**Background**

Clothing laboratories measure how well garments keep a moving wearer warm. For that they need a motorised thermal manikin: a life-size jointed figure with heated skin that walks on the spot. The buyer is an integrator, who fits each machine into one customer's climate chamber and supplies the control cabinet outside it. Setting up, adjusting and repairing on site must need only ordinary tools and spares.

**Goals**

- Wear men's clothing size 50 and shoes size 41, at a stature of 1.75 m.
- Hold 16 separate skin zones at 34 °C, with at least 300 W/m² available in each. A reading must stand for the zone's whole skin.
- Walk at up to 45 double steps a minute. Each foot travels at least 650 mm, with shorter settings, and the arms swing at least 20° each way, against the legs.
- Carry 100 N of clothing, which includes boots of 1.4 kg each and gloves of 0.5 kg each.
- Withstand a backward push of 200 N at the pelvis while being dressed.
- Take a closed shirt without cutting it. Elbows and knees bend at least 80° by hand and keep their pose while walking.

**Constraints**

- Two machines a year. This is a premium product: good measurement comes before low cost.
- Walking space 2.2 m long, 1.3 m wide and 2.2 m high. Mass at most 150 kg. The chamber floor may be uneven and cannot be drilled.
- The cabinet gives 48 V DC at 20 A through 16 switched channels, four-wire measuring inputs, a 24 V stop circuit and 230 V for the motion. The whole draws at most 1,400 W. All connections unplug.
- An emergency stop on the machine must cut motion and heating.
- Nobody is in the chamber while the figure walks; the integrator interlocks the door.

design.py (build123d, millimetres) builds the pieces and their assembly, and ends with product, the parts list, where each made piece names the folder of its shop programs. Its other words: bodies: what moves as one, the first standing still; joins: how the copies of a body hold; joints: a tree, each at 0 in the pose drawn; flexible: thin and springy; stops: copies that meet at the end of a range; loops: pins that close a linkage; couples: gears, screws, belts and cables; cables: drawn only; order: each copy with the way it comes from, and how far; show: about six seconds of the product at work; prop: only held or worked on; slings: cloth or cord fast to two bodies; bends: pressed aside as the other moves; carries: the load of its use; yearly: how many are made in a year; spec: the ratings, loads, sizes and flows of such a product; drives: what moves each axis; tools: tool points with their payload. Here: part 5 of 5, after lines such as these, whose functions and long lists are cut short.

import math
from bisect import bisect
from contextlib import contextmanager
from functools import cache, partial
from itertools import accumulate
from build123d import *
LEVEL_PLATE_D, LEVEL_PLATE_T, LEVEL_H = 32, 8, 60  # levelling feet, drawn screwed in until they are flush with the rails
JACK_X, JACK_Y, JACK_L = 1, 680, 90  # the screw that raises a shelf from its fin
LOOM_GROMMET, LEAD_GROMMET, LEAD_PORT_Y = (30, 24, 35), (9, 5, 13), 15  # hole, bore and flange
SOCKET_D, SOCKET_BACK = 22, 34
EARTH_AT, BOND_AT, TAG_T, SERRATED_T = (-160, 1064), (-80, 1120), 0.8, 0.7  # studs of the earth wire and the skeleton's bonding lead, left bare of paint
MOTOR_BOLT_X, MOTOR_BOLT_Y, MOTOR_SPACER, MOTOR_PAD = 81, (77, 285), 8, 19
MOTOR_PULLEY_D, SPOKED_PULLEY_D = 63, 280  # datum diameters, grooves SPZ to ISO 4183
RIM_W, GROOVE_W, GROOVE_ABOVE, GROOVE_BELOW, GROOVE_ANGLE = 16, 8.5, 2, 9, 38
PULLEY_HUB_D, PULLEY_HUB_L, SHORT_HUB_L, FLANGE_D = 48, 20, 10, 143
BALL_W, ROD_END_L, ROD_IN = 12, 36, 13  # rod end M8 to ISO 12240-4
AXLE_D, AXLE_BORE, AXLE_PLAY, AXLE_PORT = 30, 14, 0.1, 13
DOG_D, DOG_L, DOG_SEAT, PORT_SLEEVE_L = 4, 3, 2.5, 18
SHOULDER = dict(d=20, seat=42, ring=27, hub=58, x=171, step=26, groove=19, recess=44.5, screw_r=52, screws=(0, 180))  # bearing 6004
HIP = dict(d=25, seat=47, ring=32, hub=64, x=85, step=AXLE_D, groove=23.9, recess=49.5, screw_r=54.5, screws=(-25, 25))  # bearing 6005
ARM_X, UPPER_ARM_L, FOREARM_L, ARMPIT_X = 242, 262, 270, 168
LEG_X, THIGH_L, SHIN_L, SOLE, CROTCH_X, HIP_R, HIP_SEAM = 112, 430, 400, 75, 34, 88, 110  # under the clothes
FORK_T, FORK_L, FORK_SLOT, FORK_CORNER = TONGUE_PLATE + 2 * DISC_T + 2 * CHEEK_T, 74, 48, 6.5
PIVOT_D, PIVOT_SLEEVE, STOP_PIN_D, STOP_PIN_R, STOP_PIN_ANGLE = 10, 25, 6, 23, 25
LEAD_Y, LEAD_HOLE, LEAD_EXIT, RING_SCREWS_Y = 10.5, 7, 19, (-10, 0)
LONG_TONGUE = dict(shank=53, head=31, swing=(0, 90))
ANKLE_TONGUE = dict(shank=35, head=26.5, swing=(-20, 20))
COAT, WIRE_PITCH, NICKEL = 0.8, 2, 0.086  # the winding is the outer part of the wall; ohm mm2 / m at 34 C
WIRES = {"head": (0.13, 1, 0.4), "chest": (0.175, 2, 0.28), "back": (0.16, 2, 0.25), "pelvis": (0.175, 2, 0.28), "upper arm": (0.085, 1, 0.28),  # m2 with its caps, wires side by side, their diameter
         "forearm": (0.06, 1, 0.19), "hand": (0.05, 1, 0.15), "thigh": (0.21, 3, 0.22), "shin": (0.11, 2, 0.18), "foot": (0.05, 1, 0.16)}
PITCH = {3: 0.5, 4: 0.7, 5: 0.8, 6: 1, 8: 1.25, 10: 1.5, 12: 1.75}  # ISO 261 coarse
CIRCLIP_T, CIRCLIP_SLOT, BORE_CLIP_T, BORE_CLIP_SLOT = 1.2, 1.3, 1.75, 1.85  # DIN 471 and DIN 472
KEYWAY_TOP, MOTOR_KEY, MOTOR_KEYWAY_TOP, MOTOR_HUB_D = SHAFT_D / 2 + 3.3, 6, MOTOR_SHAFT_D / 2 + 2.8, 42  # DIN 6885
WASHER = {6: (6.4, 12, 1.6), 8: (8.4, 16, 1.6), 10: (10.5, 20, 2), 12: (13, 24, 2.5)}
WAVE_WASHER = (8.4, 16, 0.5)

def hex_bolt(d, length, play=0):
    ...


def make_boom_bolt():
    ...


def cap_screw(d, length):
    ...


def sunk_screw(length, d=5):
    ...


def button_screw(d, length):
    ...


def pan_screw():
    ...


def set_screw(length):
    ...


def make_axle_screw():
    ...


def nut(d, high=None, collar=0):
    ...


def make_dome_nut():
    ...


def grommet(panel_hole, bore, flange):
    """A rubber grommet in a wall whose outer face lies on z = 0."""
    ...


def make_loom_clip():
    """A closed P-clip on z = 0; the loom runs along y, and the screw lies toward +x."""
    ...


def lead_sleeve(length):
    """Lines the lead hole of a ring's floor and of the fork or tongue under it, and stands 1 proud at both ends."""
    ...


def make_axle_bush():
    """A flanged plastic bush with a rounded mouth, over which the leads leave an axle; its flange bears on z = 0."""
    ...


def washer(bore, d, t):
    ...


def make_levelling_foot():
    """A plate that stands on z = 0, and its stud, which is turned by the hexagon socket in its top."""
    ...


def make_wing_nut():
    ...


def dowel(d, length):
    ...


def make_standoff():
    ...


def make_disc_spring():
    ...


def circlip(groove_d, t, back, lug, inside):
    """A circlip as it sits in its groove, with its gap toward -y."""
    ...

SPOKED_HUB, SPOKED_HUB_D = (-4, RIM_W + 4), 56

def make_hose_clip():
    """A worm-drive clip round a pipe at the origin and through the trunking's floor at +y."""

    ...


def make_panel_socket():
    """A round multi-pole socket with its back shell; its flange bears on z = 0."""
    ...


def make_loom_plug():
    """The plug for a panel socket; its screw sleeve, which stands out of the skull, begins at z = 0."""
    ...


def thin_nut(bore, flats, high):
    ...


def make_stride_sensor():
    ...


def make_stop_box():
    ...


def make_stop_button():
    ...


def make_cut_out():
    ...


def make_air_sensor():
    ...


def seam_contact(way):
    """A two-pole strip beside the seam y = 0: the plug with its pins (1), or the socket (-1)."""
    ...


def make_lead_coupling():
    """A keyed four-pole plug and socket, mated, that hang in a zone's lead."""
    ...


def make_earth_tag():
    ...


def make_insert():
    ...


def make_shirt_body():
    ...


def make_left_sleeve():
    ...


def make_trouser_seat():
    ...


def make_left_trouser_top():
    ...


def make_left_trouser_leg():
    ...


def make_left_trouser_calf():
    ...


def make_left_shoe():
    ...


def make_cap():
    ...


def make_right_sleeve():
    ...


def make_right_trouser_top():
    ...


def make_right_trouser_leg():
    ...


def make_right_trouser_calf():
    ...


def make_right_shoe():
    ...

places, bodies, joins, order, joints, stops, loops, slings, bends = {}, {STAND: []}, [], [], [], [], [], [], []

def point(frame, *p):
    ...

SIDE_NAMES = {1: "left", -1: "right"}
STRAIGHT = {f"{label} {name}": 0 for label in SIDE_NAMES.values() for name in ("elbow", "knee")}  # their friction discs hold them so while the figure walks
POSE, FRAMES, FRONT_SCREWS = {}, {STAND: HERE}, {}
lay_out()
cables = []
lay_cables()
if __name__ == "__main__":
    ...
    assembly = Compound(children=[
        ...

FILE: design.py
        *[at * circlip(SHOULDER["groove"], CIRCLIP_T, 2.6, 4, False) for at in places["Shoulder circlip"]],  # Shoulder circlip
        *[at * circlip(HIP["groove"], CIRCLIP_T, 3, 4, False) for at in places["Hip circlip"]],  # Hip circlip
        *[at * circlip(SHOULDER["recess"], BORE_CLIP_T, 4.1, 5.9, True) for at in places["Shoulder bore circlip"]],  # Shoulder bore circlip
        *[at * circlip(HIP["recess"], BORE_CLIP_T, 4.4, 6.4, True) for at in places["Hip bore circlip"]],  # Hip bore circlip
        *[at * make_disc_spring() for at in places["Disc spring"]],  # Disc spring
        *[at * hex_bolt(PIVOT_D, 100, 0.04) for at in places["Long pivot bolt"]],  # Long pivot bolt
        *[at * hex_bolt(PIVOT_D, 50, 0.04) for at in places["Short pivot bolt"]],  # Short pivot bolt
        *[at * dowel(STOP_PIN_D, FORK_T) for at in places["Stop pin"]],  # Stop pin
        *[at * make_hose_clip() for at in places["Hose clip"]],  # Hose clip
        *[at * make_panel_socket() for at in places["Loom socket"]],  # Loom socket
        *[at * make_panel_socket() for at in places["Head socket"]],  # Head socket
        *[at * make_loom_plug() for at in places["Loom plug"]],  # Loom plug
        *[at * make_panel_socket() for at in places["Motor socket"]],  # Motor socket
        *[at * make_panel_socket() for at in places["Signal socket"]],  # Signal socket
        *[at * thin_nut(SOCKET_D, 26, 4) for at in places["Socket nut"]],  # Socket nut
        *[at * make_stride_sensor() for at in places["Stride sensor"]],  # Stride sensor
        *[at * thin_nut(12, 17, 4) for at in places["Sensor nut"]],  # Sensor nut
        *[at * make_stop_box() for at in places["Stop box"]],  # Stop box
        *[at * make_stop_button() for at in places["Stop button"]],  # Stop button
        *[at * make_cut_out() for at in places["Thermal cut-out"]],  # Thermal cut-out
        *[at * seam_contact(1) for at in places["Seam plug"]],  # Seam plug
        *[at * seam_contact(-1) for at in places["Seam socket"]],  # Seam socket
        *[at * make_lead_coupling() for at in places["Lead coupling"]],  # Lead coupling
        *[at * make_air_sensor() for at in places["Air sensor"]],  # Air sensor
        *[at * make_earth_tag() for at in places["Earth tag"]],  # Earth tag
        *[at * washer(6.4, 11, SERRATED_T) for at in places["Serrated washer"]],  # Serrated washer
        *[at * grommet(*LOOM_GROMMET) for at in places["Loom grommet"]],  # Loom grommet
        *[at * grommet(*LEAD_GROMMET) for at in places["Lead grommet"]],  # Lead grommet
        *[at * make_loom_clip() for at in places["Loom clip"]],  # Loom clip
        *[at * make_axle_bush() for at in places["Axle bush"]],  # Axle bush
        *[at * washer(AXLE_PORT - 2, AXLE_PORT - 0.05, PORT_SLEEVE_L) for at in places["Axle sleeve"]],  # Axle sleeve
        *[at * lead_sleeve(FORK_L - FORK_SLOT) for at in places["Fork sleeve"]],  # Fork sleeve
        *[at * lead_sleeve(LONG_TONGUE["shank"] + LEAD_EXIT) for at in places["Long tongue sleeve"]],  # Long tongue sleeve
        *[at * lead_sleeve(ANKLE_TONGUE["shank"] + LEAD_EXIT) for at in places["Ankle tongue sleeve"]],  # Ankle tongue sleeve
        *[at * make_standoff() for at in places["Standoff"]],  # Standoff
        *[at * washer(8.4, 16, MOTOR_SPACER) for at in places["Motor spacer"]],  # Motor spacer
        *[at * make_insert() for at in places["Shell insert"]],  # Shell insert
        *[at * make_wing_nut() for at in places["Wing nut"]],  # Wing nut
        *[at * washer(*WAVE_WASHER) for at in places["Wave washer"]],  # Wave washer
        *[at * nut(8) for at in places["Frame nut M8"]],  # Frame nut M8
        *[at * nut(10) for at in places["Frame nut M10"]],  # Frame nut M10
        *[at * make_levelling_foot() for at in places["Levelling foot"]],  # Levelling foot
        *[at * nut(10) for at in places["Levelling nut"]],  # Levelling nut
        *[at * make_dome_nut() for at in places["Dome nut"]],  # Dome nut
        *[at * nut(8, 4) for at in places["Rod nut"]],  # Rod nut
        *[at * nut(8) for at in places["Jack nut"]],  # Jack nut
        *[at * nut(12) for at in places["Block nut"]],  # Block nut
        *[at * nut(8, collar=2.4) for at in places["Lock nut M8"]],  # Lock nut M8
        *[at * nut(10, collar=3) for at in places["Lock nut M10"]],  # Lock nut M10
        *[at * washer(*WASHER[6]) for at in places["Washer M6"]],  # Washer M6
        *[at * washer(*WASHER[8]) for at in places["Washer M8"]],  # Washer M8
        *[at * washer(*WASHER[10]) for at in places["Washer M10"]],  # Washer M10
        *[at * nut(10, collar=3) for at in places["Pivot nut"]],  # Pivot nut
        *[at * washer(*WASHER[10]) for at in places["Pivot washer"]],  # Pivot washer
        *[at * washer(*WASHER[12]) for at in places["Washer M12"]],  # Washer M12
        *[at * hex_bolt(10, 25) for at in places["Base bolt"]],  # Base bolt
        *[at * hex_bolt(10, 30) for at in places["Foot bolt"]],  # Foot bolt
        *[at * hex_bolt(10, 80) for at in places["Lug bolt"]],  # Lug bolt
        *[at * hex_bolt(8, 35) for at in places["Shelf bolt"]],  # Shelf bolt
        *[at * hex_bolt(12, 50) for at in places["Block bolt"]],  # Block bolt
        *[at * hex_bolt(8, JACK_L) for at in places["Jack screw"]],  # Jack screw
        *[at * make_boom_bolt() for at in places["Boom bolt"]],  # Boom bolt
        *[at * hex_bolt(8, 16) for at in places["Crank pin bolt"]],  # Crank pin bolt
        *[at * hex_bolt(6, 10) for at in places["Bracket bolt"]],  # Bracket bolt
        *[at * button_screw(8, 40) for at in places["Motor screw"]],  # Motor screw
        *[at * sunk_screw(20, 8) for at in places["Crank screw"]],  # Crank screw
        *[at * cap_screw(8, 40) for at in places["Head screw"]],  # Head screw
        *[at * cap_screw(4, 10) for at in places["Clip screw"]],  # Clip screw
        *[at * cap_screw(6, 55) for at in places["Axle block screw"]],  # Axle block screw
        *[at * cap_screw(6, 20) for at in places["Spine screw"]],  # Spine screw
        *[at * cap_screw(6, 20) for at in places["Clevis screw"]],  # Clevis screw
        *[at * cap_screw(5, 16) for at in places["Seam screw"]],  # Seam screw
        *[at * cap_screw(5, 16) for at in places["Ring screw"]],  # Ring screw
        *[at * cap_screw(4, 8) for at in places["Stop box screw"]],  # Stop box screw
        *[at * cap_screw(3, 6) for at in places["Board screw"]],  # Board screw
        *[at * sunk_screw(12) for at in places["Shell screw 12"]],  # Shell screw 12
        *[at * sunk_screw(16) for at in places["Shell screw 16"]],  # Shell screw 16
        *[at * sunk_screw(20) for at in places["Shell screw 20"]],  # Shell screw 20
        *[at * sunk_screw(25) for at in places["Shell screw 25"]],  # Shell screw 25
        *[at * sunk_screw(30) for at in places["Shell screw 30"]],  # Shell screw 30
        *[at * pan_screw() for at in places["Angle screw"]],  # Angle screw
        *[at * set_screw(8) for at in places["Pulley screw"]],  # Pulley screw
        *[at * set_screw(6) for at in places["Sleeve screw"]],  # Sleeve screw
        *[at * make_axle_screw() for at in places["Axle screw"]],  # Axle screw
        *[at * make_shirt_body() for at in places["Shirt body"]],  # Shirt body
        *[at * make_left_sleeve() for at in places["Left sleeve"]],  # Left sleeve
        *[at * make_right_sleeve() for at in places["Right sleeve"]],  # Right sleeve
        *[at * make_trouser_seat() for at in places["Trouser seat"]],  # Trouser seat
        *[at * make_left_trouser_top() for at in places["Left trouser top"]],  # Left trouser top
        *[at * make_right_trouser_top() for at in places["Right trouser top"]],  # Right trouser top
        *[at * make_left_trouser_leg() for at in places["Left trouser leg"]],  # Left trouser leg
        *[at * make_right_trouser_leg() for at in places["Right trouser leg"]],  # Right trouser leg
        *[at * make_left_trouser_calf() for at in places["Left trouser calf"]],  # Left trouser calf
        *[at * make_right_trouser_calf() for at in places["Right trouser calf"]],  # Right trouser calf
        *[at * make_left_shoe() for at in places["Left shoe"]],  # Left shoe
        *[at * make_right_shoe() for at in places["Right shoe"]],  # Right shoe
        *[at * make_cap() for at in places["Cap"]],  # Cap
    ])

WHITE = "mild steel S235", "#e6e1d3 paint"
BLACKENED, OILED, PLATED = (("structural steel S355", finish) for finish in ("blackened steel", "bright steel", "zinc steel"))
GALVANISED, SHAFTING, STAINLESS = ("galvanised steel DX51D", "zinc steel"), ("steel C45", "bright steel"), ("stainless steel 303", "stainless steel")
BRIGHT, BLACK_ALUMINIUM = ("aluminium 6061-T6", "aluminium"), ("aluminium 6061-T6", "black anodised aluminium")
SKIN = "#121214 gloss paint"
NYLON, PVC, LAMINATE, FR4 = ("PA12", "#121214 plastic"), ("PVC", "#ece9dd plastic"), ("phenolic laminate", "#6b4226 plastic"), ("FR4", "green")
STEEL, BLACK_STEEL = {"material": "steel", "finish": "bright steel"}, {"material": "steel", "finish": "blackened steel"}
SPRING_STEEL = {"material": "spring steel", "finish": "blackened spring steel"}
GEAR_MOTOR = "worm gear motor 230 V 370 W, 5:1, up to 280 rpm, 10.5 N m, with switch, speed lever and thermal protection"
PLUMMER_BLOCK = "split plummer block SN 505 for a 20 mm shaft, with ball bearing 1205 K, adapter sleeve H 205 as its slit shaft clamp, two locating rings and felt seals"
ROD_END = "rod end M8 to ISO 12240-4, female, bore 8"
STOP_STATION = "latching emergency stop button in a box, 2 NC contacts, 24 V"
T_SHIRT = {"bought": "sports T-shirt, size 50", "material": "fabric", "finish": "#f6ee2a fabric", "prop": True}
TROUSERS = {"bought": "track trousers, size 50", "material": "fabric", "finish": "#474955 fabric", "prop": True}
SHOES = {"bought": "running shoe, size 41", "material": "foam", "finish": "#969e9a fabric", "prop": True}


def made(stuff, *names):
    return {name: {"folder": name.lower().replace(" ", "_"), "material": stuff[0], "finish": stuff[1]} for name in names}


def wound(zone, *shells):
    _, wires, d = WIRES[zone]
    return {f"{shell} winding": {"bought": f"enamelled nickel wire {wires} x {d} mm and heat-conducting resin, lacquered: 48 V heater and sensor for 34 C, with cut-out at 60 C, wound in place on the {shell.lower()} at {WIRE_PITCH} mm pitch",
                                 "material": "resin", "finish": SKIN} for shell in shells}


def thread(male, d, z0, z1, pitch=None):
    return {"male": male, "d": d, "pitch": pitch or PITCH[d], "from": [0, 0, z0], "to": [0, 0, z1]}


def hub_thread(z, d):
    return {"male": False, "d": 6, "pitch": PITCH[6], "from": [KEYWAY_TOP, 0, z], "to": [d / 2, 0, z]}


RUBBER = {"material": "rubber", "finish": "black rubber", "flexible": True}
SLEEVING = {"material": "silicone", "finish": "black rubber", "flexible": True}
SOCKET = {"material": "zinc", "finish": "nickel", "grams": 45, "threads": [thread(True, SOCKET_D, 0, -12, 1)]}
STRIDE = 360 * SPOKED_PULLEY_D / MOTOR_PULLEY_D  # degrees of the motor's shaft for one double step
WALKING = {**STRAIGHT, "left arm crank": 180, "right arm crank": 180}  # each arm swings against the leg of its side

product = {
    "name": "Walking thermal manikin",
    "yearly": 2,
    "pieces": {
        **made(WHITE, "Left rail", "Right rail", "Front bar", "Middle bar", "Rear bar", "Base plate", "Base rail", "Tail rail", "Mast", "Rear leg", "Brace", "Foot plate",
               "Lug", "Crush sleeve", "Fin", "Gusset", "Lower shelf", "Upper shelf", "Stop plate", "Boom socket"),
        **made(GALVANISED, "Socket panel", "Counter bracket", "Corner angle"),
        **made(PVC, "Boom trunking", "Mast trunking", "Top trunking", "Leg trunking", "Boom lid", "Mast lid", "Top lid", "Leg lid"),
        **made(SHAFTING, "Leg shaft", "Arm shaft", "Shoulder axle", "Hip axle"),
        **made(BRIGHT, "Motor pulley", "Spine", "Axle block", "Shoulder hub", "Hip hub", "Shoulder spacer", "Hip spacer", "Shoulder inner spacer", "Hip inner spacer",
               "Small ring", "Knee ring", "Wrist ring", "Shin ring", "Thigh ring", "Neck ring"),
        **made(BLACKENED, "Leg crank", "End cap"),
        **made(OILED, "Arm crank", "Crank sleeve"),
        **made(STAINLESS, "Crank pin", "Leg crank pin", "Arm rod", "Leg rod"),
        **made(BLACK_ALUMINIUM, "Clevis", "Hinge fork", "Long tongue", "Ankle tongue", "Pivot sleeve"),
        **made(PLATED, "Head stub", "Head plate", "Inlet plate"),
        **made(LAMINATE, "Thermal bush", "Friction disc"),
        **made(FR4, "Junction board"),
        **made(("PA12", SKIN), "Skull shell", "Elbow cap", "Knee cap", "Ankle cap"),  # lacquered for the ears and the balls
        **made(NYLON, "Face shell", "Chest shell", "Back shell", "Pelvis shell", "Left upper arm", "Right upper arm", "Forearm shell",
               "Left hand", "Right hand", "Left hip cap", "Right hip cap", "Thigh shell", "Shin shell", "Left foot", "Right foot"),
        **wound("head", "Face", "Skull"), **wound("chest", "Chest"), **wound("back", "Back"), **wound("pelvis", "Pelvis"),
        **wound("upper arm", "Left upper arm", "Right upper arm"), **wound("forearm", "Elbow cap", "Forearm"), **wound("hand", "Left hand", "Right hand"),
        **wound("thigh", "Left hip cap", "Right hip cap", "Thigh"), **wound("shin", "Knee cap", "Shin", "Ankle cap"), **wound("foot", "Left foot", "Right foot"),
        "Gear motor": {"bought": GEAR_MOTOR, "material": "cast iron", "finish": "#c9c3a0 paint", "grams": 12500},
        "Motor shaft": {"bought": GEAR_MOTOR, "material": "steel", "finish": "bright steel", "grams": 400},
        "Motor switch": {"bought": GEAR_MOTOR, "material": "PA6", "finish": "#a01c1c plastic", "grams": 15},
        "Speed scale": {"bought": GEAR_MOTOR, "material": "steel", "finish": "chrome", "grams": 40},
        "Motor plate": {"bought": GEAR_MOTOR, "material": "steel", "finish": "chrome", "grams": 18},
        "Rating plate": {"bought": GEAR_MOTOR, "material": "aluminium 6061", "finish": "#77797a paint", "grams": 3},
        "Speed lever": {"bought": GEAR_MOTOR, "material": "steel", "finish": "blackened steel", "grams": 70},
        "Plummer block": {"bought": PLUMMER_BLOCK, "material": "cast iron", "finish": "#b9bab6 paint", "grams": 1500},
        "Block bearing": {"bought": PLUMMER_BLOCK, "material": "bearing steel 100Cr6", "finish": "bright steel", "grams": 115},
        "Spoked pulley": {"bought": "V-belt pulley SPZ 280 x 1, six spokes, bore 25 H7 with keyway", "material": "cast iron", "finish": "#6c6b66 paint", "grams": 2150, "threads": [hub_thread(RIM_W / 2, SPOKED_HUB_D)]},
        "Toothed pulley": {"bought": "timing pulley HTD 5M, 84 teeth, 9 mm belt, flanged, bore 25 H7 with keyway", "material": "aluminium 6061", "finish": "aluminium", "grams": 640, "threads": [hub_thread(RIM_W + PULLEY_HUB_L / 2, PULLEY_HUB_D)]},
        "Arm pulley": {"bought": "timing pulley HTD 5M, 84 teeth, 9 mm belt, flanged, short hub, bore 25 H7 with keyway", "material": "aluminium 6061", "finish": "aluminium", "grams": 600, "threads": [hub_thread(RIM_W + SHORT_HUB_L / 2, PULLEY_HUB_D)]},
        "Motor belt": {"bought": "V-belt SPZ 1362", **RUBBER, "grams": 95},
        "Arm belt": {"bought": "timing belt round-tooth 5 mm, 9 wide, endless, 1380 long, 276 teeth", **RUBBER, "grams": 42},
        "Long key": {"bought": "feather key 8 x 7 x 50 to DIN 6885, round ends", **STEEL},
        "Short key": {"bought": "feather key 8 x 7 x 25 to DIN 6885, round ends", **STEEL},
        "Motor key": {"bought": "feather key 6 x 6 x 28 to DIN 6885, round ends", **STEEL},
        "Rod end": {"bought": ROD_END, "material": "zinc steel", "finish": "zinc steel", "grams": 32.7, "threads": [thread(False, 8, -ROD_END_L, 16 - ROD_END_L)]},
        "Rod end ball": {"bought": ROD_END, "material": "bearing steel", "finish": "chrome", "grams": 10.3},
        "Clevis pin": {"bought": "headed pin 8 x 28 with groove for an E-clip", "material": "stainless steel 304", "finish": "stainless steel", "grams": 14},
        "E-clip": {"bought": "DIN6799 6"},
        "Shoulder bearing inner ring": {"bought": "BEARING 6004"},
        "Shoulder bearing outer ring": {"bought": "BEARING 6004"},
        "Hip bearing inner ring": {"bought": "BEARING 6005"},
        "Hip bearing outer ring": {"bought": "BEARING 6005"},
        "Shoulder circlip": {"bought": "shaft circlip DIN 471 20 x 1.2, groove 19 x 1.3", **SPRING_STEEL},

        "Hip circlip": {"bought": "shaft circlip DIN 471 25 x 1.2, groove 23.9 x 1.3", **SPRING_STEEL},
        "Shoulder bore circlip": {"bought": "bore circlip DIN 472 42 x 1.75, groove 44.5 x 1.85", **SPRING_STEEL},
        "Hip bore circlip": {"bought": "bore circlip DIN 472 47 x 1.75, groove 49.5 x 1.85", **SPRING_STEEL},
        "Disc spring": {"bought": "disc spring DIN 2093 A, 20 x 10.2 x 1.1, 1520 N, free height 1.55", **SPRING_STEEL},
        "Long pivot bolt": {"bought": "hexagon bolt ISO 4014 M10 x 100, 8.8", **BLACK_STEEL, "threads": [thread(True, 10, -74, -100)]},
        "Short pivot bolt": {"bought": "hexagon bolt ISO 4014 M10 x 50, 8.8", **BLACK_STEEL, "threads": [thread(True, 10, -24, -50)]},
        "Stop pin": {"bought": "hardened dowel pin 6 m6 x 28, steel, ISO 8734", "material": "bearing steel 100Cr6", "finish": "bright steel"},
        "Hose clip": {"bought": "worm-drive hose clip DIN 3017, 40 to 60, band 9", "material": "stainless steel 304", "finish": "stainless steel", "grams": 22, "flexible": True},
        "Loom socket": {"bought": "round panel socket, 28 poles, keyed, 60 V 7.5 A, with cable clamp", **SOCKET},
        "Head socket": {"bought": "round panel inlet M23, 28 pins, keyed, 60 V 7.5 A, with cable clamp", **SOCKET, "threads": [*SOCKET["threads"], thread(True, SOCKET_D + 1, 3, 14, 1)]},
        "Loom plug": {"bought": "round cable plug M23, 28 poles, keyed, 60 V 7.5 A, metal shell with screw sleeve, earth screw and cable clamp", "material": "zinc", "finish": "nickel", "grams": 85,
                      "threads": [thread(False, SOCKET_D + 1, 0, 10, 1)]},
        "Motor socket": {"bought": "round panel inlet, 2 poles and earth, keyed, 250 V 16 A, with cable clamp", **SOCKET},
        "Signal socket": {"bought": "round panel socket, 12 poles, keyed, 24 V 3 A, with cable clamp", **SOCKET},
        "Socket nut": {"bought": "panel nut M22 x 1", "material": "brass", "finish": "nickel", "threads": [thread(False, SOCKET_D, 0, 4, 1)]},
        "Stride sensor": {"bought": "inductive proximity switch M12, 4 mm, 24 V", "material": "brass", "finish": "nickel", "grams": 25, "threads": [thread(True, 12, -1, -32, 1)]},
        "Sensor nut": {"bought": "panel nut M12 x 1", "material": "brass", "finish": "nickel", "threads": [thread(False, 12, 0, 4, 1)]},
        "Stop box": {"bought": STOP_STATION, "material": "ABS", "finish": "yellow plastic", "grams": 125},
        "Stop button": {"bought": STOP_STATION, "material": "PA6", "finish": "red plastic", "grams": 14},
        "Thermal cut-out": {"bought": "bimetal thermal cut-out 60 C, opens when hot, 5 A", "material": "PBT", "finish": "white plastic", "grams": 2},
        "Seam plug": {"bought": "pin strip, 2 poles, 2.54 mm pitch, turned and gold-plated, 60 V 3 A", "material": "PBT", "finish": "black plastic", "grams": 0.2},
        "Seam socket": {"bought": "socket strip, 2 poles, 2.54 mm pitch, turned and gold-plated, 60 V 3 A", "material": "PBT", "finish": "black plastic", "grams": 0.2},
        "Lead coupling": {"bought": "in-line cable plug and socket, 4 poles, keyed and latching, crimp contacts, 60 V 3 A", "material": "PA6", "finish": "black plastic", "grams": 2},
        "Air sensor": {"bought": "Pt1000 air sensor, class A, 4 x 10", "material": "ceramic", "finish": "white plastic", "grams": 0.3},
        "Earth tag": {"bought": "crimp ring terminal M6 for 1.5 to 2.5 mm2", "material": "copper", "finish": "tin"},
        "Serrated washer": {"bought": "serrated lock washer DIN 6798, 6.4 x 11 x 0.7", "material": "spring steel", "finish": "zinc steel"},
        "Loom grommet": {"bought": "rubber grommet for a 30 mm hole, 30 x 24, 2 mm panel", **RUBBER},
        "Lead grommet": {"bought": "rubber grommet for a 9 mm hole, 9 x 5, 2 mm panel", **RUBBER},
        "Loom clip": {"bought": "nylon P-clip 11 mm, 10 wide, M4, black", "material": "PA6", "finish": "black plastic"},
        "Axle bush": {"bought": "flanged plain bush 12 x 14 x 12, flange 20, nylon, as cable bush", "material": "PA6", "finish": "white plastic"},
        "Axle sleeve": {"bought": "insulating sleeve as cable bush, bore 11, cut to 18", **SLEEVING},
        "Fork sleeve": {"bought": "insulating sleeve as cable bush, bore 6.4, cut to 34", **SLEEVING},
        "Long tongue sleeve": {"bought": "insulating sleeve as cable bush, bore 6.4, cut to 80", **SLEEVING},
        "Ankle tongue sleeve": {"bought": "insulating sleeve as cable bush, bore 6.4, cut to 62", **SLEEVING},
        "Standoff": {"bought": "brass board standoff M3 x 8, male and female", "material": "brass", "finish": "brass", "grams": 1.8, "threads": [thread(True, 3, -0.75, -6), thread(False, 3, 8, 2)]},
        "Motor spacer": {"bought": "spacer sleeve 16 x 8.4 x 8", "material": "steel", "finish": "zinc steel"},
        "Shell insert": {"bought": "INSERT M5x8"},
        "Wing nut": {"bought": "DIN315 M8"},
        "Wave washer": {"bought": "DIN137 M8"},
        "Frame nut M8": {"bought": "ISO4032 M8", "finish": WHITE[1]},
        "Frame nut M10": {"bought": "ISO4032 M10", "finish": WHITE[1]},
        "Levelling foot": {"bought": "levelling foot M10, steel plate 32, 60 high, stud with hexagon socket in its top", "material": "steel", "finish": "zinc steel",
                           "threads": [thread(True, 10, LEVEL_PLATE_T, LEVEL_H)]},
        "Levelling nut": {"bought": "ISO4032 M10"},
        "Dome nut": {"bought": "DIN1587 M4", "finish": "brass"},
        "Rod nut": {"bought": "ISO4035 M8"},
        "Jack nut": {"bought": "ISO4032 M8"},
        "Block nut": {"bought": "ISO4032 M12"},
        "Lock nut M8": {"bought": "ISO7040 M8"},
        "Lock nut M10": {"bought": "ISO7040 M10"},
        "Washer M6": {"bought": "ISO7089 M6"},
        "Washer M8": {"bought": "ISO7089 M8"},
        "Washer M10": {"bought": "ISO7089 M10"},
        "Pivot nut": {"bought": "ISO7040 M10", "finish": "blackened steel"},
        "Pivot washer": {"bought": "ISO7089 M10", "finish": "blackened steel"},
        "Washer M12": {"bought": "ISO7089 M12"},
        "Base bolt": {"bought": "ISO4017 M10x25"},
        "Foot bolt": {"bought": "ISO4017 M10x30"},
        "Lug bolt": {"bought": "ISO4017 M10x80"},
        "Shelf bolt": {"bought": "ISO4017 M8x35"},
        "Block bolt": {"bought": "ISO4017 M12x50"},
        "Jack screw": {"bought": "ISO4017 M8x90"},
        "Boom bolt": {"bought": "hexagon fitted bolt DIN 609 M10 x 60, shank 11, 8.8", **STEEL, "threads": [thread(True, 10, -40.5, -60)]},
        "Crank pin bolt": {"bought": "ISO4017 M8x16"},
        "Bracket bolt": {"bought": "ISO4017 M6x10"},
        "Motor screw": {"bought": "ISO7380 M8x40"},
        "Crank screw": {"bought": "ISO10642 M8x20"},
        "Head screw": {"bought": "ISO4762 M8x40"},
        "Clip screw": {"bought": "ISO4762 M4x10"},
        "Axle block screw": {"bought": "ISO4762 M6x55"},
        "Spine screw": {"bought": "ISO4762 M6x20"},
        "Clevis screw": {"bought": "ISO4762 M6x20"},
        "Seam screw": {"bought": "ISO4762 M5x16"},
        "Ring screw": {"bought": "ISO4762 M5x16"},
        "Stop box screw": {"bought": "ISO4762 M4x8"},
        "Board screw": {"bought": "ISO4762 M3x6"},
        "Shell screw 12": {"bought": "ISO10642 M5x12"},
        "Shell screw 16": {"bought": "ISO10642 M5x16"},
        "Shell screw 20": {"bought": "ISO10642 M5x20"},
        "Shell screw 25": {"bought": "ISO10642 M5x25"},
        "Shell screw 30": {"bought": "ISO10642 M5x30"},
        "Angle screw": {"bought": "ISO7045 M4x8"},
        "Pulley screw": {"bought": "ISO4026 M6x8"},
        "Sleeve screw": {"bought": "ISO4026 M6x6"},
        "Axle screw": {"bought": "set screw with dog point ISO 4028 M6 x 16", **BLACK_STEEL, "threads": [thread(True, 6, 0, DOG_L - 16)]},
        "Shirt body": {**T_SHIRT, "grams": 170},
        "Left sleeve": {**T_SHIRT, "grams": 22},
        "Right sleeve": {**T_SHIRT, "grams": 22},
        "Trouser seat": {**TROUSERS, "grams": 50},
        "Left trouser top": {**TROUSERS, "grams": 10},
        "Right trouser top": {**TROUSERS, "grams": 10},
        "Left trouser leg": {**TROUSERS, "grams": 110},
        "Right trouser leg": {**TROUSERS, "grams": 110},
        "Left trouser calf": {**TROUSERS, "grams": 60},
        "Right trouser calf": {**TROUSERS, "grams": 60},
        "Left shoe": {**SHOES, "grams": 300},
        "Right shoe": {**SHOES, "grams": 300},
        "Cap": {"bought": "peaked running cap", "material": "fabric", "finish": "#333336 fabric", "grams": 60, "prop": True},
    },
    "bodies": bodies,
    "joins": joins,  # screws in the figure, its mount and the cranks that have no lock nut are set with threadlocker
    "joints": joints,
    "stops": stops,
    "loops": loops,
    "slings": slings,
    "bends": bends,
    "couples": [{"follows": "leg shaft", "drive": "motor", "between": ["Spoked pulley-1", "Motor pulley-1"], "belt": "Motor belt-1"},
                {"follows": "arm shaft", "drive": "leg shaft", "between": ["Arm pulley-1", "Toothed pulley-1"], "belt": "Arm belt-1"}],
    "drives": [{"joint": "motor", "by": ["Gear motor-1", "Motor shaft-1"], "rated": 10.5, "peak": 19, "speed": 1680}],
    "tools": [{"on": f"{label.capitalize()} {end}-1", "at": point(FRAMES[f"{label} {link}"], *at), "payload_kg": kg}  # boots and gloves
              for label in SIDE_NAMES.values() for end, link, at, kg in (("foot", "foot", (0, -60, -SOLE), 1.4), ("hand", "forearm", (0, 0, -FOREARM_L - 80), 0.5))],
    # The control cabinet stands outside the climate chamber and plugs into the socket panel. Its rails:
    #   48 V 20 A, heaters: two looms, plugged in at the head, bring 6 and 10 A to the junction boards. Each has three feed cores of 1 mm2, each on its own 7.5 A pole and 6.3 A fuse
    #     in the cabinet, a 0 V core and eight returns of 0.5 mm2, and 16 sense cores of 0.14 mm2. Every zone has a 3 A fuse on its board, a lead of 2 x 0.34 mm2 and two sense cores,
    #     a 60 C cut-out and its winding (1.8 A at most); caps and face lie in series with it through the seam plugs; its return is switched in the cabinet
    #   measuring: between heating pulses the cabinet reads each winding's resistance, and during them its voltage, on the sense cores, so the leads' losses are not counted;
    #     the air Pt1000 takes 0.3 mA on the signal socket
    #   230 V 3 A, 12 A at the start: fuse and contactor in the cabinet, motor inlet, mains lead, the motor's own switch; the earth wire goes to its stud on the base plate
    #   24 V 0.5 A, signal socket: the stop button's two contacts hold the contactors of motor and heaters; the stride sensor goes to a counter input
    "cables": cables,
    "carries": [{"on": ["Chest shell-1", "Back shell-1"], "newtons": 100}],  # the heaviest clothing
    "order": order,
    "show": [{"move": {**WALKING, "motor": 0}, "seconds": 1.5}, {"move": {**WALKING, "motor": 3 * STRIDE}, "seconds": 4.5, "steady": True}],
    "spec": {"grams": 133000, "volts": 230, "watts": 1400,  # estimate: a body of 30 kg on a stand of 103
             "loads": [{"joint": "leg shaft", "newton_metres": 30}, {"joint": "arm shaft", "newton_metres": 10},
                       {"on": "Pelvis shell-1", "newtons": 200, "way": [0, 1, 0]}]},  # a push while dressing
}
